Visit note, for the design office.

The customer is an overhead-line contractor with its own drone crews in hill country. They fly tools, rope and fittings to towers, and now and then hang a pump or a camera underneath. They want a folding heavy-lift quadcopter. They run the machines themselves and pay for every repair. We expect 100 a year. It should be a mid-priced working tool.

What they need:
- Lift 30 kg, hung near the middle. Their hooks fit an M10 thread or four M6 on a 40 mm square, and need 350 mm of height above the ground.
- Hover for 8 minutes with that load on one charge. Their chargers suit 51.8 V nominal packs.
- Two people lift it by hand, so at most 40 kg with its battery and without load.
- Folded and with its blades off, it travels in a rack space of 1,200 x 700 x 700 mm.
- With the rotors turning it stays inside a 3 m square; the clearings are no bigger.
- One person unfolds and locks it without tools, pushing no harder than 100 N.
- Packs are changed between flights by one person, without tools.
- Payloads take two feeds at pack voltage, 8 A each, on T-coded M12 plugs, and signals on an eight-way A-coded M12 port.
- It works through showers and lands hard on stony ground.
- Their mechanic repairs it at the depot with hand tools. A spare for one corner should fit the others wherever possible.

Our side: we are a machine shop that also prints nylon and runs a small moulding press. We can't laminate fibre, and we can't mould plastic walls thicker than 4.5 mm.

---

**What the load asks of each rotor**

I budget 35.5 kg for the aircraft with its battery. With 30 kg hung on, it takes off at 65.5 kg, so each rotor hovers at 16.4 kg, or 161 N. For gusts I want about twice that, and take 35 kg (343 N) as full thrust. On a 700 mm arm that is 343 x 0.7 = 240 N m at the hinge. The hard landing is set at 2 g on one leg: 65.5 x 9.81 x 2 / 2 = 640 N on each of its feet.

**Rotor size between the clock and the van**

A 1,186 mm (47 inch) rotor sweeps 1.1 m². Its ideal hover power is 1.24 kW. At 75% rotor efficiency the shaft needs 1.65 kW, and at 88% for motor and controller the pack gives 1.88 kW a rotor, 145 A in all. Using 80% of a 51.8 V, 30 Ah pack gives 1,243 Wh / 7.5 kW = 9.9 minutes.

Power rises as diameter falls: a 36 inch rotor would hover for 7.6 minutes and miss the 8. A 54 inch one would just fit the 3 m square, but with the same 250 mm between neighbouring tips its arms would grow to about 830 mm and the folded length to about 1,300 mm.

The shop can't make the blades, whose shanks are over 10 mm thick. They are bought in carbon-filled nylon, in balanced pairs.

**Folding arms past each other**

Arms that fold down are too long: 700 mm against 443 mm from the frame's middle to the ground. Folded sideways at one level, the two arms of a side block each other: they are 700 mm long and their hinges 500 mm apart, so each runs into the other's bracket.

So the arms stack. Front hinges sit 60 mm lower than rear ones; front arms fold rearward, rear arms forward above them. The 50 mm tubes lie 10 mm apart, and each swings 132 degrees to fly.

**The hinge at full thrust**

Each arm root is a milled 6061-T6 fork between the cheeks of a milled bracket. The pivot is a 10 mm sleeve of 42CrMo4. The 240 N m reach the cheeks as a couple over 52 mm, 4.6 kN each. With 9 mm between the centres of ear and cheek, the sleeve bends at 41 N m, about 490 MPa where its M6 thread hollows it. Tempered bar yields at 750 MPa or more. An 8 mm sleeve with the same thread would see about 1,200 MPa.

The arm is a bought carbon tube, 50 x 2 mm. At the cuff's mouth it bears 343 x 0.584 = 200 N m, or 58 MPa. An aluminium tube of that size would add 0.2 kg an arm.

**A lock without play**

A plain locking pin 50 mm from the pivot turns 0.1 mm of play into 1.4 mm at the rotor, and wears. Instead an over-centre lever pushes the root through a threaded stud into two polyurethane bushes, squeezed by 1 mm. I estimate 45 N m of preload, against the rotor's peak torque of 16 N m and about 23 N m for each g sideways. The stud is screwed out until about 70 N shut the lever, which takes up wear too. A sprung nylon catch drops behind the shut lever.

**A frame that is bolted, not welded**

Two box tubes and two pocketed cross beams make a rectangle, with one pattern of bracket at all four corners. Full thrust pulls the lower M6 corner bolts with about 2.3 kN each (195 N m from the bracket's back). The twist along the frame is 176 N m, 2.5 kN at each bolt, so the crush tubes run 5 mm into the bracket as dowels.

The payload beam crosses the bay 70 mm ahead of centre; the pack sits 96 mm behind it. Between them they move the centre of mass (30 x 70 - 10.2 x 96) / 65.5 = 17 mm forward, little against the rotors' 718 mm.

**Motor and propeller**

Hover takes 1.65 kW at about 2,100 rpm, or 7.5 N m. A bought 111 x 18 mm stator and magnet ring, rated at 9 N m and 16 peak, drives the propeller without gears. Two 6002 bearings carry the turned shaft, whose head holds the bell down. The hub is screwed to the bell, so drive torque bypasses the shaft.

Each blade swings on a steel post. The M8 bolt clamps cover and post metal on metal, and a disc spring sets the blade's friction, so tightening the bolt can't lock the blade.

**Legs that land on stones**

Each leg is one 20 x 2.5 mm aluminium tube with eight bends, the same left and right. In the hard landing its knee, about 142 mm from the foot's line, bears 91 N m, or 170 MPa. Crossbars tie the legs against spreading. The feet are rubber halves bonded round the lowest bends.

**Making 100 a year**

Most highly loaded pieces are milled or turned from bar. Clips, rails, sockets and floors are printed in PA12, which allows undercuts and needs no tools. Moulds are kept for the feet, the pods and the two large covers. Those plastic mouldings have walls of about 2.5 mm and 1 degree of draft. Whether our small press can hold the tail cover's mould shut, over about 314 x 167 mm, must be worked out before that mould is cut. Where the nose tucks in below its widest line, a printed chin is bonded on, because it would lock the mould.

**Leads through a folding joint**

Two 5.5 mm power leads and a signal lead run inside each tube. At the hinge they wrap an acetal roller at a 17 mm bend radius, three lead diameters. Nylon jaws in the bracket grip them, so folding pulls on no plug. Motor leads carry no fuse, since one that blew would drop the aircraft.

**Assembly and service**

Frame first, then clips, rails and payload port, landing gear, hinges and latches, arms with their power units, floors with boards, covers, blades and pack. The pack slides down two flared rails onto a floating connector, under two turn buttons. An arm comes off at its two latch and hinge pivots, once its leads are drawn back.

**Check against the brief**

- 30 kg on M10 or four M6 at 40 mm: the payload beam has both patterns. Hover takes 7.5 N m of the motor's rated 9, or 8.0 with the aircraft at 40 kg; the lift is to be tested. Height under the beam: met, about 435 mm against 350.
- 8 minutes: 9.9 calculated, or 8.9 with both payload feeds at their full 8 A. If the changes below bring the aircraft to 40 kg, hover power grows by (70 / 65.5)^1.5 = 1.10, which leaves 9.0 and 8.2, all in sea-level air. How high do the crews fly? The times must be worked out for that height, then tested.
- 40 kg: 35.5 kg budgeted; parachute, stiffer arms and longer legs must share the other 4.5 kg, to be weighed.
- Rack space of 1,200 x 700 x 700 mm: met as drawn, about 1,035 x 590 x 610 mm, the width over the open levers; parachute and moved feet must stay within it.
- 3 m square: met, 2,626 mm.
- Unfolding and locking at 100 N without tools: the lever is set to about 70 N; the pull that frees an arm from its clip must still be worked out. Both are to be tested.
- Pack change without tools: met; one person undoes the data plug by hand, turns two buttons and lifts 10.2 kg.
- 51.8 V, two 8 A feeds, signal port: met; the T-coded plugs bear 63 V and 12 A against a full pack's 58.8 V, and the port has eight ways.
- Showers: to be tested. The covers shed rain but aren't sealed; boards are varnished.
- Hard landing: the leg's tube as drawn holds by calculation, at 170 MPa against a yield of 240; with its feet moved and up to 4.5 kg more aboard, tube and printed sockets must be worked out, then tested.
- Hand tools: partly met. Bonded, pressed or soldered pieces are changed as units, and a new blade pair also needs its vibration measured. The flight controller's accelerometers must give that reading, to be tested.
- Shared spares: met for the pieces of arms, brackets, latches and motors, though an assembled arm fits only two corners until its motor and catch are turned over; missed for the leg sockets, which are four patterns. Blades need two hands, as four rotors turning one way would spin the aircraft with 4 x 7.5 = 30 N m. Can the crews stock sockets for each corner and blades of both hands?
- Mid-priced: not costed; pieces and labour must be priced before release.

Weak spots and their remedies:
- Losing one rotor loses the aircraft. A self-opening parachute that first stops the other rotors must be added; with the stiffer arms and longer legs it must stay within the 4.5 kg left under the 40, which shortens the hover. Nobody may stand beneath the machine at any height: the parachute only slows it, and below its opening height, to be tested, not even that.
- The arms must be opened one side at a time, front arm first. With both front arms out alone and no pack fitted it tips on its nose, with both rear arms out alone on its tail, and nothing enforces the order. The feet must move outward at both ends until it stands in any order without the pack; how far, and the leg's bending then, must be worked out.
- The arm's first bending mode, estimated at 27 to 33 Hz, lies close to the 35 Hz of a loaded hover, so each new blade pair is trimmed on the running rotor. The arm must be stiffened until that mode lies clear above 35 Hz; the added weight is to be worked out.
- There is no wired stop button, only radio disarming and the pack's switch. The flight controller must therefore be set to stop the rotors when the link fails on the ground, so nobody reaches between them. That it does so there, and never in the air, is to be tested.
- The blade's eye must be checked against the supplier's before posts and covers are cut.

The model that follows doesn't have the parachute, the moved feet and the stiffer arms yet. They must be in, and tested along with the automatic stop, before its release.

design.py (build123d, millimetres) builds the pieces and their assembly, and ends with product, the parts list, where each made piece names the folder of its shop programs. Its other words: bodies: what moves as one, the first standing still; joins: how the copies of a body hold; joints: a tree, each at 0 in the pose drawn; stops: copies that meet at the end of a range; loops: pins that close a linkage; followers: pushed along until they touch; cables: drawn only; order: each copy with the way it comes from, and how far; show: about six seconds of the product at work; limbs: a latch, tab or flap that bends as part of its piece; carries: the load of its use; yearly: how many are made in a year; spec: the ratings, loads, sizes and flows of such a product; drives: what moves each axis; tools: tool points with their payload; balances: it walks, flies, swims or balances. Part 1 of 4:

FILE: design.py
"""Folding heavy-lift quadcopter, standing with its arms folded."""

import math

from build123d import *


CUT, KEEP = Mode.SUBTRACT, Mode.INTERSECT
UP, DOWN = (Align.CENTER, Align.CENTER, Align.MIN), (Align.CENTER, Align.CENTER, Align.MAX)
SIDES = (-1, 1)
LEAD_IN = 0.5  # chamfer at the mouth of a bore
DRAFT = 1  # degrees, on the mouldings
SLOPE = math.tan(math.radians(DRAFT))
SHUT_OFF = math.tan(math.radians(3))  # the lean of a window's edge, along which the mould's halves shut on each other
ROOT_R = 1.25  # half a wall, in the mouldings' inside corners
PITCH = {3: 0.5, 4: 0.7, 5: 0.8, 6: 1.0, 8: 1.25, 10: 1.5, 12: 1.0}  # M12 is the fine thread of the payload sockets
CLEAR = {3: 3.4, 4: 4.5, 5: 5.5, 6: 6.6, 8: 8.4}

# Airframe: x across, y toward the tail, origin midway between the four hinges
FRAME_Z, FRAME_TILT = 443, 2  # the airframe stands slightly nose up
HINGE_X, HINGE_Y, HINGE_Z = 200, 250, 30  # front hinges below the origin, rear hinges above
ARM, FOLD = 700, 132  # hinge to rotor axis; folded to flying
TUBE_D, TUBE_WALL = 50, 2

# Beams
CROSS_Y, CROSS_L, CROSS_W, CROSS_H = 205, 240, 40, 60
CROSS_WEB, CROSS_FLANGE, CROSS_R = 3, 9, 8
CROSS_POCKETS = [(-100, -43), (-31, 31), (43, 100)]  # from, to
BEAM_L, BEAM_W, BEAM_H, BEAM_WALL = 456, 30, 50, 4
BEAM_X = (CROSS_L + BEAM_W) / 2
BEAM_SLOPE = math.degrees(math.atan2(HINGE_Z, CROSS_Y))
CORNER_BOLTS = [(y, z) for y in (-11, 11) for z in (-14, 14)]  # about the cross beam's axis
CORNER_THREAD, CRUSH_D, CRUSH_DOWEL = 23, 10, 5
CORNER_SEAT = CRUSH_DOWEL + 0.6  # the beam's width strays by 0.3, and the bolts must clamp the beam, not the tubes
LINER_WALL, LINER_LIP, LINER_DEPTH = 1.5, 3, 6
DECK_SCREWS = [(s * 62, 10) for s in SIDES]  # cross beam, top: controller tray or tail cover
FLANGE_SCREWS = [(x, -15) for x in (-85, 0, 85)]  # cross beam, top: nose cover
FLOOR_SCREWS = [(s * 20, 0) for s in SIDES]  # cross beam, underside
SOCKET_SCREWS = [(x, y) for x in (64, 90) for y in (-10, 11)]  # cross beam, underside
CLIP_Y, RAIL_Y, WALL_SCREW_Z, OUTLET_Y = 112, 90, 12, 20  # places along the side beam
LOAD_Y, LOAD_RISE, LOAD_W, LOAD_H, LOAD_BOLTS_APART = -70, 13, 60, 25, 40  # the payload beam, above the side beams' axes
LOAD_WINDOW, LOAD_WINDOW_X, LOAD_PATTERN, LOAD_THREAD, LOAD_END_THREAD = (68, 48), 60, 40, 14, 33

# Hinge: origin on the pivot, x outward, y along the folded arm
BRACKET_H, CHEEK, BACK_WALL = 60, 7.5, 14
BACK_X = CROSS_L / 2 + BEAM_W - HINGE_X
CHEEK_OUTLINE = [(BACK_X, -22, 0), (-41, -22, 10.5), (-20, -66, 11), (2, -62, 11), (26, -34, 12), (40, -8, 12),
                 (36, 24, 12), (14, 40, 12), (-32, 40, 11), (-32, 67, 3), (BACK_X, 67, 0)]  # x, y, corner radius
PANEL_OUTLINE = [(-36, -32.5, 10), *CHEEK_OUTLINE[2:8], (-36, 40, 10)]
PANEL_RIM, PANEL_DEPTH = 2.5, 0.5  # each cheek's sunk panel takes the pivots' heads, which clear the other arm's folded tube by 2
PIVOT_D, SLEEVE_L, SLEEVE_HEAD, SLEEVE_HEAD_H, SLEEVE_FLATS, SLEEVE_THREAD = 10, BRACKET_H - 2 * PANEL_DEPTH + 0.1, 16, 3, 13, 15
BUSH_D, BUSH_L, BUSH_FLANGE, BUSH_FLANGE_T = 12, 12, 18, 1  # ISO 3547 flanged bush
GAP_H = BRACKET_H - 2 * CHEEK
ROOT_H = GAP_H - 2 * BUSH_FLANGE_T - 0.2
EAR_R, FORK_GAP, FORK_DEPTH, ROOT_PASSAGE = 15, 25, 30, 32
PAD_FROM, FORK_END = 18, 22.5  # beyond FORK_END the fork is only so deep, and leaves the stop's pad whole
ROLLER_D, ROLLER_BORE, ROLLER_H = 28, 12.3, FORK_GAP - 0.6
CUFF_D, CUFF_FROM, CUFF_TO, TUBE_FROM, CUFF_BOLT_Y, CUFF_SEAT = 57, 54, 116, 62, 90, 28
BOND, TUBE_HOLE = 0.1, 5.1  # glue line on a diameter; close hole for the M5 bolt through each end of the tube
LEAD_HOLE_Y, LEAD_HOLE_D = -5, 24
POWER_LEAD, SIGNAL_LEAD, LEAD_PITCH = 5.5, 4, 6  # the signal lead lies between the two others
JAW_GAP, JAW_FLANGE, JAW_KEY, JAW_SEAT, JAW_SCREW_L = 0.8, 2, (2, 3), 1, 6  # the gap, shut, squeezes the leads by a seventh
JAW_SPOT_D, JAW_SPOT_Y = 7, CHEEK_OUTLINE[0][1] + 0.2  # the spot face on which the set screw's hole starts

# Latch: a four-bar of bracket, lever, stud and root. The stud pushes the root into two hard polyurethane bushes, which are its spring:
# about 45 N m of preload, against the rotor's 16 N m and 23 N m for each g sideways. The stud is screwed out of the long pin until the
# shut lever gives that squeeze, which takes up all play and wear. The lever locks PAST_CENTRE beyond the dead point, where more load only
# presses its toe on the arm, and a catch drops behind it there.
LUG, LUG_R, LUG_H, LUG_CORNER = (48, 46), 8, 23, 5.5
PIN_D, PIN_PLAY, PIN_FLAT, STUD_L, STUD_AF, STUD_SLOT = 8, 0.05, 1, 57, 6, 9
STUD_THREAD, STUD_RUN_OUT, STUD_GAP = 10, 1.2, 3  # gap: from its shoulder to the long pin, set to 1.5 more or less
PIN_SEAT, STUD_KEY = PIN_D / 2 - PIN_FLAT, STUD_AF + 0.3
LINK = STUD_L + STUD_GAP + 2 * PIN_SEAT
CRANK, LEVER_H, PAST_CENTRE, DEAD_LEAN = 84, 17, 10, 6  # lean: of the dead line, outward from the arm
LEVER_SLOT = (64, 99)
STOP_D, STOP_SQUEEZE, STOP_SPIGOT, STOP_SPIGOT_H, STOP_SEAT = 20, 1, 13, 2, 2.2  # squeeze: with the lever shut
DEAD = CRANK * math.cos(math.radians(PAST_CENTRE)) - math.sqrt(LINK**2 - (CRANK * math.sin(math.radians(PAST_CENTRE))) ** 2)
DEAD_LINE = Vector(0, 1).rotate(Axis.Z, -DEAD_LEAN)
STOP_AT = Vector(*LUG) - DEAD_LINE * DEAD  # the lever's pivot, seen from the unfolded arm
PAD_X = STOP_AT.X - STOP_D / 2 + STOP_SQUEEZE
LEVER_PIVOT = STOP_AT.rotate(Axis.Z, -FOLD)
LEVER_BACK, BARB_PLAY = 54, 0.6  # locked, the back of the lever's tail lies along the tube, so far from its axis, and the barb drops just behind it
LOCK_LEAN = math.radians(PAST_CENTRE - DEAD_LEAN)
LEVER_TAIL = [(x, (STOP_AT.X - LEVER_BACK - x * math.sin(LOCK_LEAN)) / math.cos(LOCK_LEAN), radius) for x, radius in ((82, 30), (110, 3))]
LEVER_OUTLINE = [(-8, 8, 7.5), (-8, -7, 7.5), (10, -22, 12), (42, -21, 30), *LEVER_TAIL, (110, 11, 2.5),
                 (103, 11, 2.5), (101, 3, 4.5), (92, 8, 8), (76, 8, 8), (66, -7, 5), (28, -12.7, 5), (9, -12.7, 8), (8, 8, 7.5)]
CATCH_Y, CATCH_W, CATCH_WALL, CATCH_SCREW_X, CATCH_EAR_H, CATCH_SLIT = 128, 24, 2.5, -32, 11, 2
TONGUE_W, TONGUE_T, TONGUE_Z, TONGUE_REACH, BARB_X, BARB = 12, 2.5, LEVER_H / 2 + 0.4, 67, LEVER_BACK + BARB_PLAY, 2.4
CLIP_W, CLIP_T, CLIP_FOOT, CLIP_WRAP = 22, 5.5, 6, 25  # wrap: degrees past the tube's widest line, 2.3 a jaw

# Motor: origin where the arm's axis meets the rotor's, x away from the hinge
CLAMP_FROM, CLAMP_TO, TUBE_END, CLAMP_R, CLAMP_PASSAGE = -122, -56, -62, 29, 38
CLAMP_EAR_TO, CLAMP_EAR_ZS, CLAMP_SLIT, CLAMP_FILLET = -80, (-12, 13), 2, 9.5
CLAMP_SCREWS = [(x, -37.5) for x in (-112, -91)]
KEEPER_X, KEEPER_SEAT, KEEPER_SPOT = -101, 27, 10  # the bolt through clamp and tube, between two fins
PLATE_R, PLATE_Z, PLATE_T, PLATE_FILLET, PLATE_BORE = 44, 20, 10, 11, 28
PLATE_TOP = PLATE_Z + PLATE_T
FIN_XS, FIN_T, FIN_H = range(-121, -72, 8), 2, 12
BEARING_BORE, BEARING_D, BEARING_W, INNER_RING_D = 15, 32, 9, 20.4  # 6002
BEARING_ZS = (28, 56)
CARRIER_D, CARRIER_TOP, CARRIER_LIP, STATOR_BORE = 76, 68, 28, 72
CARRIER_HUB, CARRIER_RIM, SPOKE, CARRIER_PCD, CARRIER_THREAD = 20, 32.5, 11, 54, 12
KEY_R, KEY_AT = 3, 37  # the stator's half-round key
STATOR_D, STATOR_Z, STATOR_H, SLOTS, COIL_OVERHANG = 111, 49, 18, 36, 5
AIR_GAP, MAGNET_T, MAGNET_H, POLES = 0.5, 2.5, 20, 42
BELL_D, BELL_TOP, YOKE_Z, YOKE_H = 122, 81, 42, 31
YOKE_BORE = STATOR_D + 2 * (AIR_GAP + MAGNET_T)
CAP_Z, CAP_T, CAP_PAD_R, CAP_RIM_R, CAP_PRESS, CAP_EDGE = 69, 3.5, 24, 55, 0.1, 1
YOKE_PIN_D, YOKE_PIN_L, YOKE_PIN_Z, YOKE_PIN_ANGLES = 2, 6, 71, (15, 135, 255)
YOKE_NOTCH, YOKE_NOTCH_DEPTH = 2.2, 3.3
VENTS, VENT_D, VENT_AT, VENT_Z, VENT_H = 12, 25, 65.5, 74.5, 3
SHAFT_HEAD, SHAFT_HEAD_H, SHAFT_THREAD, COLLAR_D, RETAINER_T = 20, 4, 15, 19, 3
SHAFT_END = BEARING_ZS[0] + 0.6  # short of the washer, so that the screw clamps the inner rings
ESC_FROM, ESC_TO, ESC_W, ESC_H, ESC_EAR = -36, 30, 52, 22, 4
ESC_SCREWS = [(0, s * 33) for s in SIDES]
POD_SCREWS = [(sx * 21, sy * 32) for sx in SIDES for sy in SIDES]
COLLAR_ROWS = [(41, 62.5, 55), (22, 67.9, 14), (18, 68, 14)]  # z, half width over flats, corner radius
POD_ROWS = [COLLAR_ROWS[-1], (-13, 67.4, 14), (-24, 46, 14)]
POD_CHIN = [(-14.5, 8, 102, 67), (-34, 8, 84, 46)]  # z, middle, length, width
POD_WALL, POD_LIP, POD_SEAT, POD_BOSS_D = 2.4, 2.5, 3, 10
POD_WINDOW, COLLAR_WINDOW = (POD_ROWS[-1][0], 63), (COLLAR_ROWS[0][0], 61)  # for the tube's clamp: z of the narrow end, width at the seam
DIMPLE_D, DIMPLE_DEPTH, DIMPLE_Z, DIMPLE_ANGLES = 6.5, 0.6, 31, [s * a for s in SIDES for a in (22.5, 67.5, 112.5)]  # on the collar's corners

# Propeller
BOLT_R, HUB_H, HUB_R, EYE_R = 38, 15, 22, 18
HUB_SCREWS = [(sx * 12, sy * 11) for sx in SIDES for sy in SIDES]
TRIM_X, TRIM_L = 25, 12  # the hub's two balancing screws
POST_D, POST_SEAT, WASHER_T, EYE_H, COVER_T, COVER_WAIST = 12, 2.5, 1, 11, 8, 16
WASHER_D, WASHER_BORE = 2 * EYE_R - 2, POST_D + 0.3
COVER_SEAT, EYE_BORE, EYE_PLAY = 3, 12.15, 0.4  # play: under the cover; eye, washers, post and seats stray by 0.22 in all, and damp swells the eye by 0.08
DISC_D, DISC_BORE, DISC_T, DISC_FREE, DISC_FITTED = 25, 12.2, 0.7, 1.6, 1.15  # DIN 2093 C 25: 480 N as fitted (310 to 570), 1.8 N m at the blade
DISC_ROOM = (DISC_D + 0.6, DISC_FITTED - EYE_PLAY)
BLADE_Z = BELL_TOP + HUB_H + WASHER_T + EYE_H / 2
STACK_TOP = BLADE_Z + EYE_H / 2 + WASHER_T
COVER_Z = STACK_TOP + EYE_PLAY
BLADE_ROWS = [  # from the bolt: x, leading edge y, trailing edge y, rise, pitch, thickness, and how fast that falls toward the trailing edge
    (9, 14.5, -14.5, 0, 0, 10.4, 0.5), (26, 19, -21, 0, 3, 10.4, 0.5), (44, 19, -27, 0, 11, 10.3, 0.7), (66, 19, -37, 0, 19, 9.5, 0.95),
    (95, 21, -48, -1, 20, 8.4, 1.2), (150, 23, -47, 0, 17, 7.4, 1.6), (230, 22, -41, 2, 14, 6.8, 1.7), (320, 20, -34, 4, 11, 5.9, 1.7),
    (410, 17, -27, 3, 9, 4.8, 1.7), (490, 13, -22, -2, 8, 3.6, 1.7), (530, 10, -20, -8, 7, 2.7, 1.7), (555, 6, -20, -16, 7, 1.8, 1.7)]
BLADE_EDGE, BLADE_CAMBER = 0.9, 0.035

# Covers, in the airframe's coordinates. They shed rain and drain at the bottom; under them, units are potted or cased and boards are varnished.
SKIN, COVER_W, GASKET_T, GASKET_FREE = 2.5, 314, 1, 1.2
CHIN_SEAM, CHIN_LIP = -26, 5  # where the nose is widest
CHIN_Z, CHIN_LEAN = -56, 0.5  # the sides lean in below this
NOSE_CHEEK = [(-297, -68), (-305, -27), (-304, 15), (-232, 82), (-196, 84), (-193.5, -68)]  # y, z
NOSE_MIDDLE = [(-291, -68), (-298, -27), (-297, 14), (-234, 70), (-195.77, 70), (-193.5, -68)]
NOSE_RAMP, NOSE_CORNER, NOSE_SHOULDER = (72, 84), (126, 272), (46, 149)  # ramp x; chamfer x, y; lean from z, to x
NOSE_DOME = (132, -214, 109, 33, 27)  # x, y, top, foot diameter, top diameter
NOSE_BOSSES = [(s * 106, -287) for s in SIDES]
TAIL_CHEEK = [(345, -8), (344.5, 20), (338, 46), (262, 77), (194, 77), (179, 60), (177.8, -8)]
TAIL_MIDDLE = [(345, -8), (344.25, 34), (338, 62), (262, 86), (202, 91), (179, 60), (177.8, -8)]
TAIL_RAMP, TAIL_CORNER, TAIL_SHOULDER = (68, 84), (112, 272), (62, 138)
TAIL_DOME = (128, 206, 87, 36, 32)
TAIL_SCOOPS, SCOOP_R, SCOOP_DRAFT = [(102, 191), (68, 200)], 7, 3  # half width and back wall of the ledge, and of the hand's recess behind it
TAIL_SCREWS = [(s * 92, 0) for s in SIDES]  # x, z in the rear wall
TAIL_SKIRT_Z = 38
NOSE_FLOOR_Z, TAIL_FLOOR_Z = -67, -7
TUB = (202, -244, -170, -102)  # width, front, back, bottom
DRAIN_D, DRAINS = 4, [(s * 88, y) for s in SIDES for y in (-236, -178)]
RADAR_W, RADAR_H, RADAR_T, RADAR_Y, RADAR_TOP = 64, 60, 20, -304, -36
RADAR_SCREWS = [(s * 20, -48) for s in SIDES]  # x, z
MAST_Y, MAST_SEAT, MAST_D, MAST_L, MAST_BORE = 322, 74, 12, 80, 9
MAST_FOOT_D, MAST_FOOT_H, MAST_STEM, GNSS_D, GNSS_H = 24, 16, 11, 39, 14

# Landing gear: each leg is bent in one plane, which leans inward
LEG_D, LEG_WALL, LEG_BEND, LEG_X, SPLAY = 20, 2.5, 50, 233, 13.5
LEG_PATH = [(-210, 376), (-366, 138), (-334, 12), (-200, 0), (-112, 90), (56, 90), (144, 0), (278, 12), (306, 130), (182, 417)]
FOOT_D, FOOT_END, FOOT_GROOVES = 36, 12, (-14, 0, 14)
BAR_D, BAR_WALL, BAR_END, TEE_AT = 18, 1.5, 13, 57
TEE_WALL, TEE_L, TEE_REACH, TEE_WEB, TEE_SLIT, TEE_BOLT_X = 3.5, 44, 40, 14, 1.2, 31
TEE_EAR_X, TEE_EAR_D, TEE_BOSS_H, TEE_PILOT = -14.5, 8, 10, 2.7  # the ear behind the leg, and the cap's bosses
TEE_SCREWS = [(18.5, 13.5), (14, -13.5), (TEE_EAR_X, 0)]
SLIP = 0.4  # play of a coated tube in a printed socket
SOCKET_D, SOCKET_GRIP, SOCKET_T, SOCKET_BOLT_AT = 31, 32, 20, 20  # the flange outlasts the leg's tube

# Battery and electronics
PACK_W, PACK_L, PACK_TOP, PACK_H, PACK_Y = 208, 156, 42, 162, 96
RIB_W, RIB_OUT, RIB_FROM, RIB_NOSE, RIB_SHOULDER, RIB_HEAD = 40, 7.5, -117, (8, 10), 32, 8  # nose: taper, length
RAIL_PLAY, RAIL_SEAT, RAIL_WALL, RAIL_FROM, RAIL_TOP, RAIL_FLARE = 0.3, 4, 5, -14, PACK_TOP + 2, 5
BUTTON_AT, BUTTON_W, BUTTON_T, BUTTON_REACH, BUTTON_STOP = (9, 44), 12, 4, 28, 3  # on the rail's top
BUMPER_AT, BUMPER_D, BUMPER_H, BUMPER_STEM, SHOULDER, WAVE_GAP = 16, 8, 2.5, 4, (6, 6), 0.8  # shoulder: diameter, length
PLUG_W, PLUG_L, PLUG_H, PLUG_SCREW_X, PLUG_LEAD_X = 90, 26, 22, 37, 16
WINDOW, WINDOW_Z, PLUG_COLLAR, PLUG_FLANGE = (56, 20, 7.5), 25, 9, 3  # in the cross beam's web: width, height, corner radius
PORT_PLATE = (86, 28, 4)
PLUG_Z, PLUG_THREAD, BLADE_H, BLADE_XS = 20, 11, 8, [s * x for s in SIDES for x in range(6, 27, 5)]
CHANNEL_FLARE = (10, 40)  # each way, height
TRAY_W, TRAY_L, TRAY_T, TRAY_Y = 236, 58, 2, -229
FC_SIZE, MODULE_SIZE, MODULE_X = (114, 53, 26), (36, 50, 16), 97
COMPASS_SIZE, COMPASS_Y, COMPASS_SCREW_X, TRAY_TONGUE = (32, 20, 8), -42, 11, (38, 25)  # ahead of the tray's middle
POWER_BOARD, POWER_AT = (104, 84, 3.2), (0, 276, 4)
MOTOR_PINS, XT30_PINS = (12, 5), (5, 2.7)  # pitch, hole
TERMINAL_HOLE, TERMINAL_LAND, TERMINAL_SEAT = 12, 24, 28  # seat: the top land, wider than the block's corners
POWER_HOLES = [(sx * 24, sy * 36) for sx in SIDES for sy in SIDES]
MOTOR_SOCKETS = [(sx * 39, y) for sx in SIDES for y in (-19, 19)]  # rear motor, front motor on each side
AUX_SOCKETS, TERMINALS = [(-14, 16), (0, 16), (14, 16)], [(s * PLUG_LEAD_X, -18) for s in SIDES]
FRONT_BOARD, FRONT_AT = (150, 40, 1.6), (0, -252, -57)
FRONT_HOLES = [(sx * 70, sy * 15) for sx in SIDES for sy in SIDES]
FRONT_SOCKETS = [  # each kind has its own number of ways, so that no plug latches in another's socket
    *[("Signal", 5, (x, y)) for y in (-8, 9) for x in (-54, 54)], ("Radar", 4, (0, -13)), ("Controller", 12, (-26, -13)), ("Pack", 3, (28, -13)), ("Supply", 2, (30, 12)),
    ("Command", 7, (-27, 13))]
WAYS = {kind: ways for kind, ways, _ in FRONT_SOCKETS} | {"Mast": 6}
MAST_PLUG_AT = (-84, 322)  # on the tail floor
LOOP_HOLE, ARCH_HOLE, GLAND_HOLE, TUB_OUTLET = (-118, 290), (-147.5, 238, 70), 12, (-72, -85)  # the orange leads' ways
ARCH_WAY = Vector(-16, 0, 19).normalized()  # square to the tail cover's shoulder
RECEIVER_SIZE, PACK_DATA_X, OUTLET_H, OUTLET_REACH = (32, 48, 14), 58, 13, 20
TERMINAL_W, TERMINAL_H, PALM_T, BARREL_D, LUG_REACH = 18, 11, 3, 14, 38
XT150, XT30 = (24, 12, 25, 12), (10.2, 5.2, 9, 6)  # socket: width, depth, length, mouth
SL_PITCH, SL_DEPTH, SL_LENGTH, SL_MOUTH = 2.54, 5.4, 13, 9
XT150_GRIP, XT30_GRIP, SL_GRIP = 16, 8, 5
COAX_D, COAX_H, COAX_SEAT, COAX_XS = 4, 6, 3, (-8, 8)


def outline(corners, plane=Plane.XY):
    """A face through corners (x, y, radius)."""
    with BuildSketch() as sketch:
        Polygon(*[c[:2] for c in corners], align=None)
        for x, y, radius in corners:
            if radius:
                fillet(sketch.vertices().sort_by_distance((x, y, 0))[0], radius)
    face = sketch.face()
    return plane * (face if face.normal_at().Z > 0 else -face)


def rod(at, along, d, length):
    """A cylinder that starts at a point."""
    return Solid.make_cylinder(d / 2, length, Plane(at, z_dir=along))


def lead_in(at, along, d):
    """The chamfer at the mouth of a bore that goes in from a point."""
    return Solid.make_cone(d / 2 + LEAD_IN, d / 2 - LEAD_IN, 2 * LEAD_IN, Plane(at, z_dir=along))


def pin_hole(at, height, d):
    """A reamed hole for a pivot, through a height that lies about z = 0."""
    x, y = tuple(at)[:2]
    return rod((x, y, -height / 2), (0, 0, 1), d, height).fuse(*[lead_in((x, y, s * height / 2), (0, 0, -s), d) for s in SIDES])


def drafted(at, along, d, length):
    """A boss or core pin that widens from a point."""
    return Solid.make_cone(d / 2, d / 2 + length * SLOPE, length, Plane(at, z_dir=along))


def notch(xs, ys, z, depth):
    """A window in a moulding: a box that widens from z, upward if depth is positive."""
    corners = [(xs[0], ys[0], 0), (xs[1], ys[0], 0), (xs[1], ys[1], 0), (xs[0], ys[1], 0)]
    wide = outline([(x + math.copysign(depth * SHUT_OFF, x - sum(xs) / 2), y + math.copysign(depth * SHUT_OFF, y - sum(ys) / 2), 0) for x, y, _ in corners], Plane.XY.offset(z + depth))
    return Solid.make_loft([outline(corners, Plane.XY.offset(z)).outer_wire(), wide.outer_wire()], ruled=True)


def creases(shape, least):
    """The edges at which two faces turn by more than so many degrees."""
    normals = {}
    for face in shape.faces():
        for edge in face.edges():
            normals.setdefault(edge, []).append(face.normal_at(edge @ 0.5))
    return ShapeList(edge for edge, sides in normals.items() if sides[0].get_angle(sides[-1]) > least)


def slab(xs, ys, zs):
    """A box between two values on each axis."""
    (x0, x1), (y0, y1), (z0, z1) = sorted(xs), sorted(ys), sorted(zs)
    return Solid.make_box(x1 - x0, y1 - y0, z1 - z0, Plane((x0, y0, z0)))


def tapped(at, along, d, depth):
    """A blind thread, with three pitches of core hole under it."""
    return rod(at, along, d, depth).fuse(rod(at, along, d - PITCH[d], depth + 3 * PITCH[d]))


def turned(profile):
    """A solid of revolution about z through (radius, z)."""
    with BuildPart() as part:
        revolve(outline([(r, z, 0) for r, z in profile], Plane.XZ), Axis.Z)
    return part.part


def ring(d, bore, length):
    """A bush, washer or length of tube that stands on z = 0."""
    with BuildPart() as part:
        with BuildSketch():
            Circle(d / 2)
            Circle(bore / 2, mode=CUT)
        extrude(amount=length)
    return part.part


def polar(r, degrees):
    return r * math.cos(math.radians(degrees)), r * math.sin(math.radians(degrees))


def bearing_of(v):
    return math.degrees(math.atan2(v.Y, v.X))


def facing(at, z_dir):
    return Location(Plane(at, z_dir=z_dir))


def point(place, *xyz):
    return (place * Pos(*xyz)).position


def way(place, *xyz):
    return point(place, *xyz) - place.position


# Places. Corners are (side, end): end -1 is the nose.
AIRFRAME = Pos(0, 0, FRAME_Z) * Rot(-FRAME_TILT, 0, 0)
CORNERS = [(-1, -1), (1, -1), (-1, 1), (1, 1)]
ARM_NAMES = ["front left", "front right", "rear left", "rear right"]
CROSSES = {end: AIRFRAME * Pos(0, end * CROSS_Y, end * HINGE_Z) * Rot(0, 0, 90 - 90 * end) for end in SIDES}  # y toward the cover
BEAMS = {side: AIRFRAME * Pos(side * BEAM_X, 0, 0) * Rot(BEAM_SLOPE, 0, 0) for side in SIDES}
HINGES = [AIRFRAME * Location(Plane((s * HINGE_X, e * HINGE_Y, e * HINGE_Z), x_dir=(s, 0, 0), z_dir=(0, 0, -s * e))) for s, e in CORNERS]
MOTORS = [AIRFRAME * Pos(s * HINGE_X, e * (HINGE_Y - ARM), e * HINGE_Z) * Rot(0, 0, -90 * e) for s, e in CORNERS]

# The latch, open
REACH = Vector(*LUG) - LEVER_PIVOT
LEVER_ANGLE = bearing_of(REACH) - math.degrees(math.acos((REACH.length**2 + CRANK**2 - LINK**2) / (2 * REACH.length * CRANK)))
KNEE = LEVER_PIVOT + Vector(*polar(CRANK, LEVER_ANGLE))
STUD_ANGLE = bearing_of(KNEE - Vector(*LUG))

HUB_ANGLES = [3, 0, 77, 70]
BLADE_ANGLES = [(76, 168), (-9, 89), (156, 227), (27, 279)]
SPINS = [1, -1, -1, 1]  # anticlockwise from above is 1
ROTORS = [AIRFRAME * Pos(s * HINGE_X, e * (HINGE_Y - ARM), e * HINGE_Z) * Rot(0, 0, a) for (s, e), a in zip(CORNERS, HUB_ANGLES)]
SWINGS = [(first - hub, second - hub - 180) for hub, (first, second) in zip(HUB_ANGLES, BLADE_ANGLES)]
BLADES = [[rotor * Rot(0, 0, 180 * k) * Pos(BOLT_R, 0, BLADE_Z) * Rot(0, 0, swing) for k, swing in enumerate(pair)] for rotor, pair in zip(ROTORS, SWINGS)]

# Landing gear
LEG_POINTS = [Vector(*p) for p in LEG_PATH]
RISE = bearing_of(LEG_POINTS[4] - LEG_POINTS[3])  # from each foot up to the hump
DIP = -bearing_of(LEG_POINTS[3] - LEG_POINTS[2])  # from each toe down to the foot
FOOT_ARC, FOOT_LEAN = RISE + DIP, (RISE - DIP) / 2
FOOT_CENTRE = Vector(*polar(LEG_BEND / math.cos(math.radians(FOOT_ARC / 2)), 90 - FOOT_LEAN))
LEG_Z = FOOT_D / 2 - (FOOT_CENTRE.Y - LEG_BEND) * math.cos(math.radians(SPLAY))
LEGS = {s: Location(Plane((s * LEG_X, 0, LEG_Z), x_dir=(0, 1, 0), z_dir=Vector(1, 0, 0).rotate(Axis.Y, -s * SPLAY))) for s in SIDES}
FOOT_BENDS = {-1: LEG_POINTS[3], 1: LEG_POINTS[6]}
TEE_SKEW = math.degrees(math.asin(math.sin(math.radians(SPLAY)) * math.sin(math.radians(RISE))))


def foot_place(side, end):
    """Origin at the centre of the bend, -y through the middle of the sleeve."""
    return LEGS[side] * Pos(FOOT_BENDS[end] + Vector(end * FOOT_CENTRE.X, FOOT_CENTRE.Y)) * Rot(0, 0, -end * FOOT_LEAN)


def tee_place(side, end):
    """Origin on the leg, x along the crossbar, y up the leg."""
    uphill = Vector(*polar(1, 90 + end * (90 - RISE)))
    inward = Vector(-side, 0, 0)
    return Location(Plane(point(LEGS[side], *(FOOT_BENDS[end] + uphill * TEE_AT)), x_dir=inward, z_dir=inward.cross(way(LEGS[side], *uphill))))


def leg_end(side, end):
    """Origin at the tube's end, z down the tube, x square to the leg's plane."""
    tip, knee = (LEG_POINTS[0], LEG_POINTS[1]) if end < 0 else (LEG_POINTS[-1], LEG_POINTS[-2])
    return LEGS[side] * Location(Plane(tip, x_dir=(0, 0, side), z_dir=knee - tip))


def socket_place(end):
    return AIRFRAME * Pos(0, end * CROSS_Y, end * HINGE_Z - CROSS_H / 2)


def sl_size(kind):
    """The shroud of a Molex SL connector: width, depth, length, mouth."""
    return (WAYS[kind] + 1) * SL_PITCH, SL_DEPTH, SL_LENGTH, SL_MOUTH


def beam_z(y):
    """Height of the side beam's axis."""
    return y * HINGE_Z / CROSS_Y


def on_beam(y, z):
    """A point of the airframe in the side beam's own y and z."""
    p = Vector(0, y, z).rotate(Axis.X, -BEAM_SLOPE)
    return p.Y, p.Z


CRUSH_HOLES = [on_beam(e * CROSS_Y + y, e * HINGE_Z + z) for e in SIDES for y, z in CORNER_BOLTS]
CLIP_HOLES = [on_beam(e * CLIP_Y, beam_z(e * CLIP_Y) + s * WALL_SCREW_Z) for e in SIDES for s in SIDES]
RAIL_HOLES = [on_beam(RAIL_Y, beam_z(RAIL_Y) + s * WALL_SCREW_Z) for s in SIDES]
LOAD_Z = beam_z(LOAD_Y) + LOAD_RISE
LOAD_BOLTS = [(s * LOAD_BOLTS_APART / 2, beam_z(s * LOAD_BOLTS_APART / 2)) for s in SIDES]  # about the payload beam's axis
LOAD_HOLES = [on_beam(LOAD_Y + y, LOAD_Z + z) for y, z in LOAD_BOLTS]
LOAD_SCREWS = [(sx * LOAD_PATTERN / 2, sy * LOAD_PATTERN / 2) for sx in SIDES for sy in SIDES]
BAR_L = 2 * (tee_place(1, -1).position.X - BAR_END)
TAIL_RIM = [facing((x, TAIL_CHEEK[0][0] - (z - TAIL_CHEEK[0][1]) * SLOPE, z), (0, 1, SLOPE)) for x, z in TAIL_SCREWS]  # on the outside of the wall
YOKE_PINS = [facing((*polar(BELL_D / 2, a), YOKE_PIN_Z), (*polar(-1, a), 0)) for a in YOKE_PIN_ANGLES]  # z inward
CARRIER_SCREWS = [polar(CARRIER_PCD / 2, a) for a in range(45, 360, 90)]


# ---------------------------------------------------------------- Frame


def make_side_beam():
    """Box tube along y; it also carries the leads between nose and tail."""
    with BuildPart() as beam:
        with BuildSketch(Plane.XZ):
            Rectangle(BEAM_W, BEAM_H)
            Rectangle(BEAM_W - 2 * BEAM_WALL, BEAM_H - 2 * BEAM_WALL, mode=CUT)
        extrude(amount=BEAM_L / 2, both=True)
        with BuildSketch(Plane.YZ):
            with Locations(*CRUSH_HOLES, *LOAD_HOLES):
                Circle(CRUSH_D / 2)
            with Locations(*CLIP_HOLES, *RAIL_HOLES):
                Circle(2)  # M4 in both walls, so that one beam serves either side
        extrude(amount=BEAM_W, both=True, mode=CUT)
        add(rod((0, OUTLET_Y, 0), (0, 0, 1), 12, BEAM_H), mode=CUT)
    return beam.part


def make_crush_tube():
    """It runs on into the bracket or the payload beam as a hollow dowel, so that their moments don't hang on friction.
    At the corners it never bottoms: bracket and cross beam cover the beam's whole height, and clamp it across its top and bottom walls."""
    return ring(CRUSH_D - 0.1, CLEAR[6], BEAM_W + CRUSH_DOWEL)


def make_beam_liner():
    """Bonded over each sawn mouth of a side beam (y = 0), so that the leads turn over a round nylon lip."""
    width, height = BEAM_W - 2 * BEAM_WALL - SLIP, BEAM_H - 2 * BEAM_WALL - SLIP
    with BuildPart() as liner:
        with BuildSketch(Plane.XZ):
            RectangleRounded(BEAM_W - 1, BEAM_H - 1, 2)
        extrude(amount=-LINER_LIP)
        with BuildSketch(Plane.XZ):
            RectangleRounded(width, height, 1)
        extrude(amount=LINER_DEPTH)
        with BuildSketch(Plane.XZ):
            RectangleRounded(width - 2 * LINER_WALL, height - 2 * LINER_WALL, 3)
        extrude(amount=LINER_DEPTH, both=True, mode=CUT)
        fillet(liner.faces().sort_by(Axis.Y)[-1].inner_wires()[0].edges(), LINER_LIP - 0.5)
        y, z = max(CRUSH_HOLES)
        add(rod((-BEAM_W, y - BEAM_L / 2, z), (1, 0, 0), CRUSH_D + 1, 2 * BEAM_W), mode=CUT)
    return liner.part


def cross_pockets():
    with BuildSketch() as pockets:
        for x0, x1 in CROSS_POCKETS:
            with Locations(((x0 + x1) / 2, 0)):
                RectangleRounded(x1 - x0, CROSS_H - 2 * CROSS_FLANGE, CROSS_R)
    return pockets.sketch


def web_window(play=0):
    """In the cross beam's x and z."""
    with BuildSketch() as window:
        with Locations((0, WINDOW_Z - HINGE_Z)):
            RectangleRounded(WINDOW[0] - 2 * play, WINDOW[1] - 2 * play, WINDOW[2] - play)
    return window.sketch


def make_cross_beam():
    """Web toward the bay (-y), pockets toward the cover. The web's window passes the pack's leads with their lugs on; at the nose it takes the payload's port."""
    with BuildPart() as beam:
        Box(CROSS_L, CROSS_W, CROSS_H)
        extrude(Plane.XZ.offset(-CROSS_W / 2) * cross_pockets(), CROSS_W - CROSS_WEB, dir=(0, -1, 0), mode=CUT)
        extrude(Plane.XZ * web_window(), CROSS_W / 2, dir=(0, -1, 0), mode=CUT)
        for s in SIDES:
            add([rod((s * CROSS_L / 2, y, z), (-s, 0, 0), 6, CORNER_THREAD) for y, z in CORNER_BOLTS], mode=CUT)
            add(tapped((s * PLUG_SCREW_X, -CROSS_W / 2, PLUG_Z - HINGE_Z), (0, 1, 0), 4, PLUG_THREAD), mode=CUT)
            add([rod((s * x, y, -CROSS_H / 2), (0, 0, 1), 4, CROSS_FLANGE + 1) for x, y in SOCKET_SCREWS], mode=CUT)
        add([rod((x, y, -CROSS_H / 2), (0, 0, 1), 4, CROSS_FLANGE + 1) for x, y in FLOOR_SCREWS], mode=CUT)
        add([rod((x, y, CROSS_H / 2), (0, 0, -1), 4, CROSS_FLANGE + 1) for x, y in DECK_SCREWS + FLANGE_SCREWS], mode=CUT)
    return beam.part


def port_blank():
    with BuildPart() as blank:
        with BuildSketch():
            RectangleRounded(*PORT_PLATE[:2], 3)
            with Locations(*[(s * PLUG_SCREW_X, PLUG_Z - WINDOW_Z) for s in SIDES]):
                Circle(CLEAR[4] / 2, mode=CUT)
        extrude(amount=PORT_PLATE[2])
    return blank.part


def make_port_plate():
    """Shuts the front cross beam's window, and is tapped M12 x 1 for the socket that commands the payload."""
    with BuildPart() as plate:
        add(port_blank())
        Hole(6)
    return plate.part


def load_windows():
    with BuildSketch() as windows:
        with Locations(*[(s * LOAD_WINDOW_X, 0) for s in SIDES]):
            RectangleRounded(*LOAD_WINDOW, CROSS_R)
    return windows.sketch


def make_payload_beam():
    """Spans the bay ahead of the pack. A hook hangs from its M10 thread."""
    with BuildPart() as beam:
        Box(CROSS_L, LOAD_W, LOAD_H)
        extrude(load_windows(), LOAD_H, both=True, mode=CUT)
        Hole(5)
        add([tapped((x, y, -LOAD_H / 2), (0, 0, 1), 6, LOAD_THREAD) for x, y in LOAD_SCREWS], mode=CUT)
        for s in SIDES:
            for y, z in LOAD_BOLTS:
                at, inward = (s * CROSS_L / 2, y, z), (-s, 0, 0)
                add([rod(at, inward, 6, LOAD_END_THREAD), rod(at, inward, CRUSH_D, CRUSH_DOWEL + 0.2), lead_in(at, inward, CRUSH_D)], mode=CUT)
    return beam.part


def cheek_panel():
    with BuildSketch() as panel:
        add(outline(PANEL_OUTLINE))
        offset(amount=-PANEL_RIM)
    return panel.sketch


def make_hinge_bracket():
    """Alike above and below, so that one piece serves all four corners."""
    with BuildPart() as bracket:
        extrude(outline(CHEEK_OUTLINE), BRACKET_H / 2, both=True)
        add(slab((BACK_X + BACK_WALL, 100), (-100, 100), (-GAP_H / 2, GAP_H / 2)), mode=CUT)
        for s in SIDES:
            extrude(Pos(0, 0, s * BRACKET_H / 2) * cheek_panel(), PANEL_DEPTH, dir=(0, 0, -s), mode=CUT)
        add([pin_hole(at, BRACKET_H - 2 * PANEL_DEPTH, PIVOT_D) for at in ((0, 0), LEVER_PIVOT)], mode=CUT)
        with BuildSketch(Plane.YZ.offset(BACK_X)):
            with Locations(*[(HINGE_Y - CROSS_Y + y, z) for y, z in CORNER_BOLTS]):
                Circle(CLEAR[6] / 2)
            with Locations((LEAD_HOLE_Y, 0)):
                Circle(LEAD_HOLE_D / 2)
        extrude(amount=BACK_WALL, mode=CUT)
        for y, z in CORNER_BOLTS:
            at = (BACK_X, HINGE_Y - CROSS_Y + y, z)
            add([rod(at, (1, 0, 0), CRUSH_D, CORNER_SEAT), lead_in(at, (1, 0, 0), CRUSH_D)], mode=CUT)
        add(rod((BACK_X + BACK_WALL / 2, LEAD_HOLE_Y, 0), (0, -1, 0), 4, LEAD_HOLE_D), mode=CUT)  # for the lead jaws' set screw
        add(rod((BACK_X + BACK_WALL / 2, JAW_SPOT_Y, 0), (0, -1, 0), JAW_SPOT_D, BACK_WALL), mode=CUT)
    return bracket.part


JAW_R = (LEAD_HOLE_D - SLIP / 2) / 2


def make_lead_jaw():
    """Two alike, keyed to each other, close round an arm's three leads and fill the bracket's hole, along z.
    A set screw presses one on the other, and their flanges take the arm's pull, so that none of it reaches a plug."""
    (key_w, key_l), middle = JAW_KEY, BACK_WALL / 2
    with BuildPart() as jaw:
        add(turned([(0, -JAW_FLANGE), (JAW_R + 2, -JAW_FLANGE), (JAW_R + 2, 0), (JAW_R, 0), (JAW_R, BACK_WALL - LEAD_IN), (JAW_R - LEAD_IN, BACK_WALL), (0, BACK_WALL)]))
        key = slab((JAW_R - key_w, JAW_R), (-JAW_R, key_w), (middle - key_l / 2, middle + key_l / 2))
        add(slab((-20, 20), (-JAW_GAP / 2, 20), (-20, 20)) - key, mode=CUT)
        add(slab((-20, key_w + 0.2 - JAW_R), (0, -key_w - JAW_GAP), (middle - key_l / 2 - 0.2, middle + key_l / 2 + 0.2)), mode=CUT)
        with Locations(*[(s * LEAD_PITCH, 0) for s in SIDES]):
            Hole(POWER_LEAD / 2)
        Hole(SIGNAL_LEAD / 2)
        add(rod((0, JAW_SEAT - JAW_R, middle), (0, -1, 0), CLEAR[4], JAW_R), mode=CUT)
    return jaw.part


def make_arm_clip():
    """Foot on the side beam (x = 0), jaws round the folded tube, which snaps in from +x."""
    reach, rise, r = HINGE_X - CROSS_L / 2 - BEAM_W, HINGE_Z + beam_z(CLIP_Y), TUBE_D / 2
    with BuildPart() as clip:
        with BuildSketch(Plane.XZ):
            with Locations((reach, rise)):
                Circle(r + CLIP_T)
            add(outline([(reach + x, rise + z, radius) for x, z, radius in ((0, -r, 0), (r - 6, -r - 4, 0), (r - 6, r + 4, 0), (0, r, 0))]))  # the lips that lead the tube in
            add(outline([(0, -20, 0), (CLIP_FOOT, -20, 2), (CLIP_FOOT, 18, 4), (reach - 22, rise - 14, 0), (reach - 22, rise + 16, 0), (0, 30, 6)]))
            with Locations((reach, rise)):
                Circle(r, mode=CUT)
            lip_x, lip_z = polar(r, 90 - CLIP_WRAP)
            add(outline([(reach + x, rise + z, 0) for x, z in ((0, lip_z), (lip_x, lip_z), (lip_x + 7, lip_z + 3.5), (lip_x + 7, 40), (60, 40),
                         (60, -40), (lip_x + 7, -40), (lip_x + 7, -lip_z - 3.5), (lip_x, -lip_z), (0, -lip_z))]), mode=CUT)
        extrude(amount=CLIP_W / 2, both=True)
        add([rod((0, 0, s * WALL_SCREW_Z), (1, 0, 0), CLEAR[4], CLIP_FOOT) for s in SIDES], mode=CUT)
    return clip.part


RAIL_BASE = CROSS_L / 2 - PACK_W / 2 - RIB_OUT - RAIL_PLAY
SHOULDER_SINK = SHOULDER[1] - BUTTON_T - WAVE_GAP


def make_battery_rail():
    """Back on the side beam (x = 0). Its flared mouth leads the pack's rib in, and is the vee in which the rib's head seats without play."""
    half, front, (x, y) = RIB_W / 2 + RAIL_PLAY, RAIL_BASE + RIB_OUT, BUTTON_AT
    wall, mouth, end = half + RAIL_WALL, RIB_W / 2 + RAIL_TOP - RIB_SHOULDER, y + BUTTON_W / 2 + 1
    body = [(-wall, RAIL_FROM, 3), (wall, RAIL_FROM, 3), (wall, RIB_SHOULDER - 22, 4), (end, RIB_SHOULDER - 4, 4), (end, RAIL_TOP, 0),
            (-mouth - 4, RAIL_TOP, 0), (-mouth - 4, RAIL_TOP - 6, 4), (-wall, RIB_SHOULDER - 6, 4)]
    way_in = [(half, RAIL_FROM), (half, RIB_SHOULDER + RAIL_PLAY), (mouth, RAIL_TOP)]
    floor = [(RAIL_BASE, RAIL_FROM), (RAIL_BASE, RIB_SHOULDER), (RAIL_BASE - RAIL_FLARE, RAIL_TOP), (front, RAIL_TOP), (front, RAIL_FROM)]
    with BuildPart() as groove:
        extrude(outline([(v, z, 0) for v, z in way_in + [(-v, z) for v, z in way_in[::-1]]], Plane.YZ), front)
        extrude(outline([(v, z, 0) for v, z in floor], Plane.XZ), mouth, both=True, mode=KEEP)
    with BuildPart() as rail:
        extrude(outline(body, Plane.YZ), front)
        add(groove.part, mode=CUT)
        stop_z = (RAIL_TOP, RAIL_TOP + BUTTON_T - 0.5)
        add(slab((front - BUTTON_STOP, front), (y - BUTTON_W / 2 - BUTTON_STOP, y - BUTTON_W / 2), stop_z))  # the latch's stops: shut, open
        add(slab((0, x - BUTTON_W / 2), (end - BUTTON_STOP, end), stop_z))
        add([rod((x, y, RAIL_TOP), (0, 0, -1), 6, 12.5), rod((x, y, RAIL_TOP), (0, 0, -1), SHOULDER[0] + 0.4, SHOULDER_SINK)], mode=CUT)
        for s in SIDES:
            add(rod((0, 0, beam_z(RAIL_Y) + s * WALL_SCREW_Z), (1, 0, 0), CLEAR[4], RAIL_BASE), mode=CUT)
            add(rod((RAIL_SEAT, 0, beam_z(RAIL_Y) + s * WALL_SCREW_Z), (1, 0, 0), 8.5, RAIL_BASE), mode=CUT)
    return rail.part


def make_battery_latch():
    """A turn button. Shut, its bumper holds the pack down in the rails; turned a quarter, it stays open, so that one hand lifts the pack."""
    with BuildPart() as latch:
        with BuildSketch():
            with Locations((BUTTON_REACH / 2, 0)):
                SlotCenterToCenter(BUTTON_REACH, BUTTON_W)
            Circle(SHOULDER[0] / 2 + 0.1, mode=CUT)
            with Locations((BUMPER_AT, 0)):
                Circle(BUMPER_STEM / 2, mode=CUT)
        extrude(amount=BUTTON_T)
    return latch.part


def make_latch_bumper():
    """Drawn free; the pack squeezes it by a fifth."""
    r = BUMPER_D / 2
    return turned([(0, -BUMPER_H), (r - 1.5, -BUMPER_H), (r, 1.5 - BUMPER_H), (r, 0), (BUMPER_STEM / 2, 0), (BUMPER_STEM / 2, BUTTON_T), (0, BUTTON_T)])


# ---------------------------------------------------------------- Arm and latch


def root_plan(lug=True):
    """The root's block from above, with or without the latch lug."""
    with BuildSketch() as plan:
        tangent = lambda x, y, hand: polar(EAR_R, bearing_of(Vector(x, y)) + hand * math.degrees(math.acos(EAR_R / math.hypot(x, y))))
        inner, outer = (-CUFF_D / 2, CUFF_FROM - 8), (PAD_X, PAD_FROM)
        nose = [(PAD_X, LUG[1] - LUG_R, LUG_CORNER), (LUG[0] + LUG_R, LUG[1] - LUG_R, LUG_R - 0.5), (LUG[0] + LUG_R, CUFF_FROM, LUG_R - 0.5)]
        add(outline([(*tangent(*outer, -1), 0), (*outer, 4), *(nose if lug else [(PAD_X, CUFF_FROM, 0)]), (-CUFF_D / 2, CUFF_FROM, 0), (*inner, 4), (*tangent(*inner, 1), 0)]))
        Circle(EAR_R)
    return plan.sketch


def cuff_seats():
    """Flats for the cuff bolt's head and nut."""
    with BuildSketch() as seats:
        with Locations(*[(s * (CUFF_SEAT + 11), CUFF_BOLT_Y) for s in SIDES]):
            SlotCenterToCenter(12, 22, rotation=90)
    return seats.sketch


def fork_floor():
    """The deep part of the fork, in x and z; it is open on the leads' side."""
    with BuildSketch() as floor:
        with Locations((FORK_END - CUFF_D * 0.75, 0)):
            SlotOverall(1.5 * CUFF_D, FORK_GAP)
    return floor.sketch

def make_arm_root():
    """A fork on the pivot, a cuff for the tube, a pad for the stop and a slotted lug for the latch."""
    with BuildPart() as root:
        extrude(root_plan(lug=False), ROOT_H / 2, both=True)
        extrude(root_plan(), LUG_H / 2, both=True)
        add(rod((0, CUFF_FROM, 0), (0, 1, 0), CUFF_D, CUFF_TO - CUFF_FROM))
        add(rod((0, TUBE_FROM, 0), (0, 1, 0), TUBE_D + BOND, CUFF_TO), mode=CUT)
        chamfer(root.faces().sort_by(Axis.Y)[-1].edges(), LEAD_IN)
        add(rod((0, 0, 0), (0, 1, 0), ROOT_PASSAGE, TUBE_FROM) & slab((-50, 50), (FORK_DEPTH, 100), (-50, 50)), mode=CUT)
        add(slab((-60, 60), (-EAR_R, PAD_FROM), (-FORK_GAP / 2, FORK_GAP / 2)), mode=CUT)
        extrude(Plane.XZ * fork_floor(), FORK_DEPTH, dir=(0, 1, 0), mode=CUT)
        add(slab((PAD_X + 2, 60), (0, CUFF_FROM), (-STUD_SLOT / 2, STUD_SLOT / 2)), mode=CUT)
        add([pin_hole((0, 0), ROOT_H, BUSH_D), pin_hole(LUG, LUG_H, PIN_D)], mode=CUT)
        add(rod((-CUFF_D, CUFF_BOLT_Y, 0), (1, 0, 0), TUBE_HOLE, 2 * CUFF_D), mode=CUT)
        extrude(cuff_seats(), CUFF_D, both=True, mode=CUT)
    return root.part


def make_arm_tube():
    """Roll-wrapped carbon tube, bought cut and drilled; the two holes, square to each other, set the rotor's axis upright."""
    with BuildPart() as tube:
        add(ring(TUBE_D, TUBE_D - 2 * TUBE_WALL, ARM + TUBE_END - TUBE_FROM))
        add(rod((-TUBE_D, 0, CUFF_BOLT_Y - TUBE_FROM), (1, 0, 0), TUBE_HOLE, 2 * TUBE_D), mode=CUT)
        add(rod((0, -TUBE_D, ARM + KEEPER_X - TUBE_FROM), (0, 1, 0), TUBE_HOLE, 2 * TUBE_D), mode=CUT)
    return tube.part


SLEEVE_R = (PIVOT_D - 0.04) / 2
SLEEVE_PROFILE = [(0, -SLEEVE_L), (SLEEVE_R - 0.3, -SLEEVE_L), (SLEEVE_R, 0.3 - SLEEVE_L), (SLEEVE_R, 0), (SLEEVE_HEAD / 2, 0),
                  (SLEEVE_HEAD / 2, SLEEVE_HEAD_H - 0.5), (SLEEVE_HEAD / 2 - 0.5, SLEEVE_HEAD_H), (0, SLEEVE_HEAD_H)]


def make_pivot_sleeve():
    """Its head lies on z = 0; a flanged M6 screw seats on its end, so that the cheeks aren't drawn together."""
    with BuildPart() as sleeve:
        add(turned(SLEEVE_PROFILE))
        add(tapped((0, 0, -SLEEVE_L), (0, 0, 1), 6, SLEEVE_THREAD), mode=CUT)
        add([slab((s * SLEEVE_FLATS / 2, s * SLEEVE_HEAD), (-SLEEVE_HEAD, SLEEVE_HEAD), (0, SLEEVE_HEAD_H)) for s in SIDES], mode=CUT)  # for a spanner
    return sleeve.part


def make_hinge_bush():
    """Pressed into each ear; its flange, on z = 0, runs on the bracket's cheek, and its end carries the lead roller."""
    r, flange = PIVOT_D / 2 + 0.02, BUSH_FLANGE / 2
    return turned([(r + 0.5, BUSH_FLANGE_T), (r, BUSH_FLANGE_T - 0.5), (r, BUSH_FLANGE_T - BUSH_L), (BUSH_D / 2, BUSH_FLANGE_T - BUSH_L), (BUSH_D / 2, 0),
                   (flange, 0), (flange, 0.3), (flange - 1.5, BUSH_FLANGE_T)])


def make_lead_roller():
    """The unfolding arm lays its leads round it, at three times their diameter."""
    return ring(ROLLER_D, ROLLER_BORE, ROLLER_H)


def lever_window():
    with BuildSketch() as window:
        SlotCenterToCenter(LEVER_SLOT[1] - LEVER_SLOT[0] - STUD_SLOT, STUD_SLOT)
    return Plane.XZ * Pos(sum(LEVER_SLOT) / 2, 0) * window.sketch


def make_latch_lever():
    """Bowed round the root's lug; past centre its toe comes to rest on the catch's collar. Lifting the catch and pulling the toe out frees the arm."""
    with BuildPart() as lever:
        extrude(outline(LEVER_OUTLINE), LEVER_H / 2, both=True)
        extrude(lever_window(), 30, both=True, mode=CUT)
        add([rod((0, 0, s * LEVER_H / 2), (0, 0, -s), STOP_SPIGOT, STOP_SEAT) for s in SIDES], mode=CUT)
        Hole(PIVOT_D / 2)
        add(pin_hole((CRANK, 0), LEVER_H, PIN_D), mode=CUT)
    return lever.part


STOP_H = (GAP_H - LEVER_H) / 2 - 0.2


def make_stop_bush():
    """Polyurethane, 95 Shore A. Its spigot, below z = 0, keeps it on the lever while that goes between the cheeks."""
    r, bore = STOP_D / 2, PIVOT_D / 2 + 0.02
    return turned([(bore, -STOP_SPIGOT_H), (STOP_SPIGOT / 2, -STOP_SPIGOT_H), (STOP_SPIGOT / 2, 0), (r, 0), (r, STOP_H - LEAD_IN), (r - LEAD_IN, STOP_H),
                   (bore + LEAD_IN, STOP_H), (bore, STOP_H - LEAD_IN)])


CATCH_R = TUBE_D / 2 + CATCH_WALL


def make_latch_catch():
    """A slit collar that butts on the cuff; the tube lies along y. The closing lever lifts its tongue, whose square barb then drops behind the lever's back."""
    top = TONGUE_Z + TONGUE_T
    tongue = [(CATCH_R - 5, TONGUE_Z, 0), (BARB_X, TONGUE_Z, 0), (BARB_X, TONGUE_Z - BARB, 0), (BARB_X + 1.5, TONGUE_Z - BARB, 0), (TONGUE_REACH, top - 1, 0),
              (TONGUE_REACH, top + 1.5, 1), (TONGUE_REACH - 6, top, 4), (CATCH_R, top, 4), (CATCH_R - 7, top + 5, 0)]
    with BuildPart() as catch:
        with BuildSketch(Plane.XZ):
            Circle(CATCH_R)
            with Locations((CATCH_SCREW_X + 2, 0)):
                RectangleRounded(14, CATCH_EAR_H, 2)
        extrude(amount=CATCH_W / 2, both=True)
        extrude(outline(tongue, Plane.XZ), TONGUE_W / 2, both=True)
        add([rod((0, -CATCH_W, 0), (0, 1, 0), TUBE_D, 2 * CATCH_W), *[lead_in((0, s * CATCH_W / 2, 0), (0, -s, 0), TUBE_D) for s in SIDES]], mode=CUT)
        add(slab((-50, 0), (-CATCH_W, CATCH_W), (-CATCH_SLIT / 2, CATCH_SLIT / 2)), mode=CUT)
        with Locations((CATCH_SCREW_X, 0)):
            Hole(CLEAR[3] / 2)
    return catch.part


def latch_pin(length, hole, flats):
    """flats: the width of each; the one at +x faces the stud, and one at -x seats its screw."""
    r = (PIN_D - PIN_PLAY) / 2
    with BuildPart() as pin:
        Cylinder(r, length)
        chamfer(pin.edges().filter_by(GeomType.CIRCLE), 0.4)
        add([slab((s * PIN_SEAT, s * PIN_D), (-PIN_D, PIN_D), (-width / 2, width / 2)) for s, width in flats.items()], mode=CUT)
        add(rod((-PIN_D, 0, 0), (1, 0, 0), hole, 2 * PIN_D), mode=CUT)
    return pin.part


def make_long_pin():
    return latch_pin(LUG_H, 4, {1: STUD_SLOT})


def make_short_pin():
    """Its narrow flat is a groove that keys the stud's hexagon."""
    return latch_pin(LEVER_H, CLEAR[4], {1: STUD_KEY, -1: STUD_SLOT})


def make_latch_stud():
    """Its M4 end, below z = 0, runs in the long pin and sets the arm's preload, 0.12 a flat. The screw at its top keeps it in the short pin's groove, where it can't turn."""
    with BuildPart() as stud:
        with BuildSketch():
            RegularPolygon(STUD_AF / 2, 6, major_radius=False)
        extrude(amount=STUD_L)
        add(turned([(0, -STUD_THREAD), (1.5, -STUD_THREAD), (2, 0.5 - STUD_THREAD), (2, 0), (0, 0)]))
        add(tapped((0, 0, STUD_L), (0, 0, -1), 4, STUD_THREAD), mode=CUT)
    return stud.part


# ---------------------------------------------------------------- Motor


def clamp_section():
    """The motor base's tube clamp from its end, with the ear for its screws at -y."""
    with BuildSketch() as section:
        Circle(CLAMP_R)
        with Locations((0, PLATE_TOP / 2)):
            Rectangle(2 * CLAMP_R, PLATE_TOP)
        with Locations((-PLATE_R / 2, sum(CLAMP_EAR_ZS) / 2)):
            Rectangle(PLATE_R, CLAMP_EAR_ZS[1] - CLAMP_EAR_ZS[0])
        fillet(section.vertices().sort_by_distance((-CLAMP_R, CLAMP_EAR_ZS[0], 0))[0], CLAMP_FILLET)
    return section.sketch


def ear_plan():
    return outline([(CLAMP_FROM, CLAMP_R, 0), (CLAMP_FROM, -PLATE_R, 0), (CLAMP_EAR_TO, -PLATE_R, 4), (CLAMP_EAR_TO, -CLAMP_R, CLAMP_FILLET),
                    (CLAMP_TO, -CLAMP_R, 0), (CLAMP_TO, CLAMP_R, 0)])


def plate_plan():
    with BuildSketch() as plan:
        Circle(PLATE_R)
        with Locations((CLAMP_FROM / 2, 0)):
            Rectangle(-CLAMP_FROM, 2 * CLAMP_R)
        fillet(plan.vertices().filter_by(lambda v: CLAMP_TO < v.X < 0), PLATE_FILLET)
    return plan.sketch


def make_motor_base():
    """A slit clamp on the tube, clocked and kept by a bolt through both, and a plate for motor and controller, whose heat goes to the fins in the downwash."""
    with BuildPart() as base:
        extrude(Plane.YZ.offset(CLAMP_FROM) * clamp_section(), CLAMP_TO - CLAMP_FROM)
        extrude(ear_plan(), PLATE_R, both=True, mode=KEEP)
        extrude(Plane.XY.offset(PLATE_Z) * plate_plan(), PLATE_T)
        with Locations(*[(x, 0, PLATE_TOP) for x in FIN_XS]):
            Box(FIN_T, 2 * CLAMP_R, FIN_H, align=UP)
        add([rod((CLAMP_FROM, 0, 0), (1, 0, 0), TUBE_D, TUBE_END - CLAMP_FROM), lead_in((CLAMP_FROM, 0, 0), (1, 0, 0), TUBE_D)], mode=CUT)
        add(rod((CLAMP_FROM, 0, 0), (1, 0, 0), CLAMP_PASSAGE, CLAMP_TO - CLAMP_FROM), mode=CUT)
        add(slab((CLAMP_FROM, CLAMP_TO), (-PLATE_R, 0), (-CLAMP_SLIT / 2, CLAMP_SLIT / 2)), mode=CUT)
        for x, y in CLAMP_SCREWS:
            add([rod((x, y, 0), (0, 0, -1), CLEAR[5], CLAMP_R), rod((x, y, 0), (0, 0, 1), 5, CLAMP_R)], mode=CUT)
        add([rod((KEEPER_X, 0, 0), (0, 0, 1), 5, PLATE_TOP), rod((KEEPER_X, 0, 0), (0, 0, -1), TUBE_HOLE, CLAMP_R)], mode=CUT)
        add(rod((KEEPER_X, 0, -KEEPER_SEAT), (0, 0, -1), KEEPER_SPOT, CLAMP_R), mode=CUT)
        add([rod((0, 0, PLATE_Z), (0, 0, 1), PLATE_BORE, PLATE_T), rod((0, 0, BEARING_ZS[0]), (0, 0, 1), BEARING_D, PLATE_T)], mode=CUT)
        add(lead_in((0, 0, PLATE_TOP), (0, 0, -1), BEARING_D), mode=CUT)
        with Locations(*[Plane((x, y, PLATE_Z), z_dir=(0, 0, -1)) for x, y in CARRIER_SCREWS]):
            CounterBoreHole(CLEAR[4] / 2, 4, 4.5, PLATE_T)
        add([rod((x, y, PLATE_Z), (0, 0, 1), 3, PLATE_T) for x, y in ESC_SCREWS + POD_SCREWS], mode=CUT)
    return base.part


def carrier_windows():
    with BuildSketch() as windows:
        Circle(CARRIER_RIM)
        Circle(CARRIER_HUB, mode=CUT)
        for angle in (45, 135):
            Rectangle(CARRIER_D, SPOKE, rotation=angle, mode=CUT)
        fillet(windows.vertices(), 5.3)
    return windows.sketch
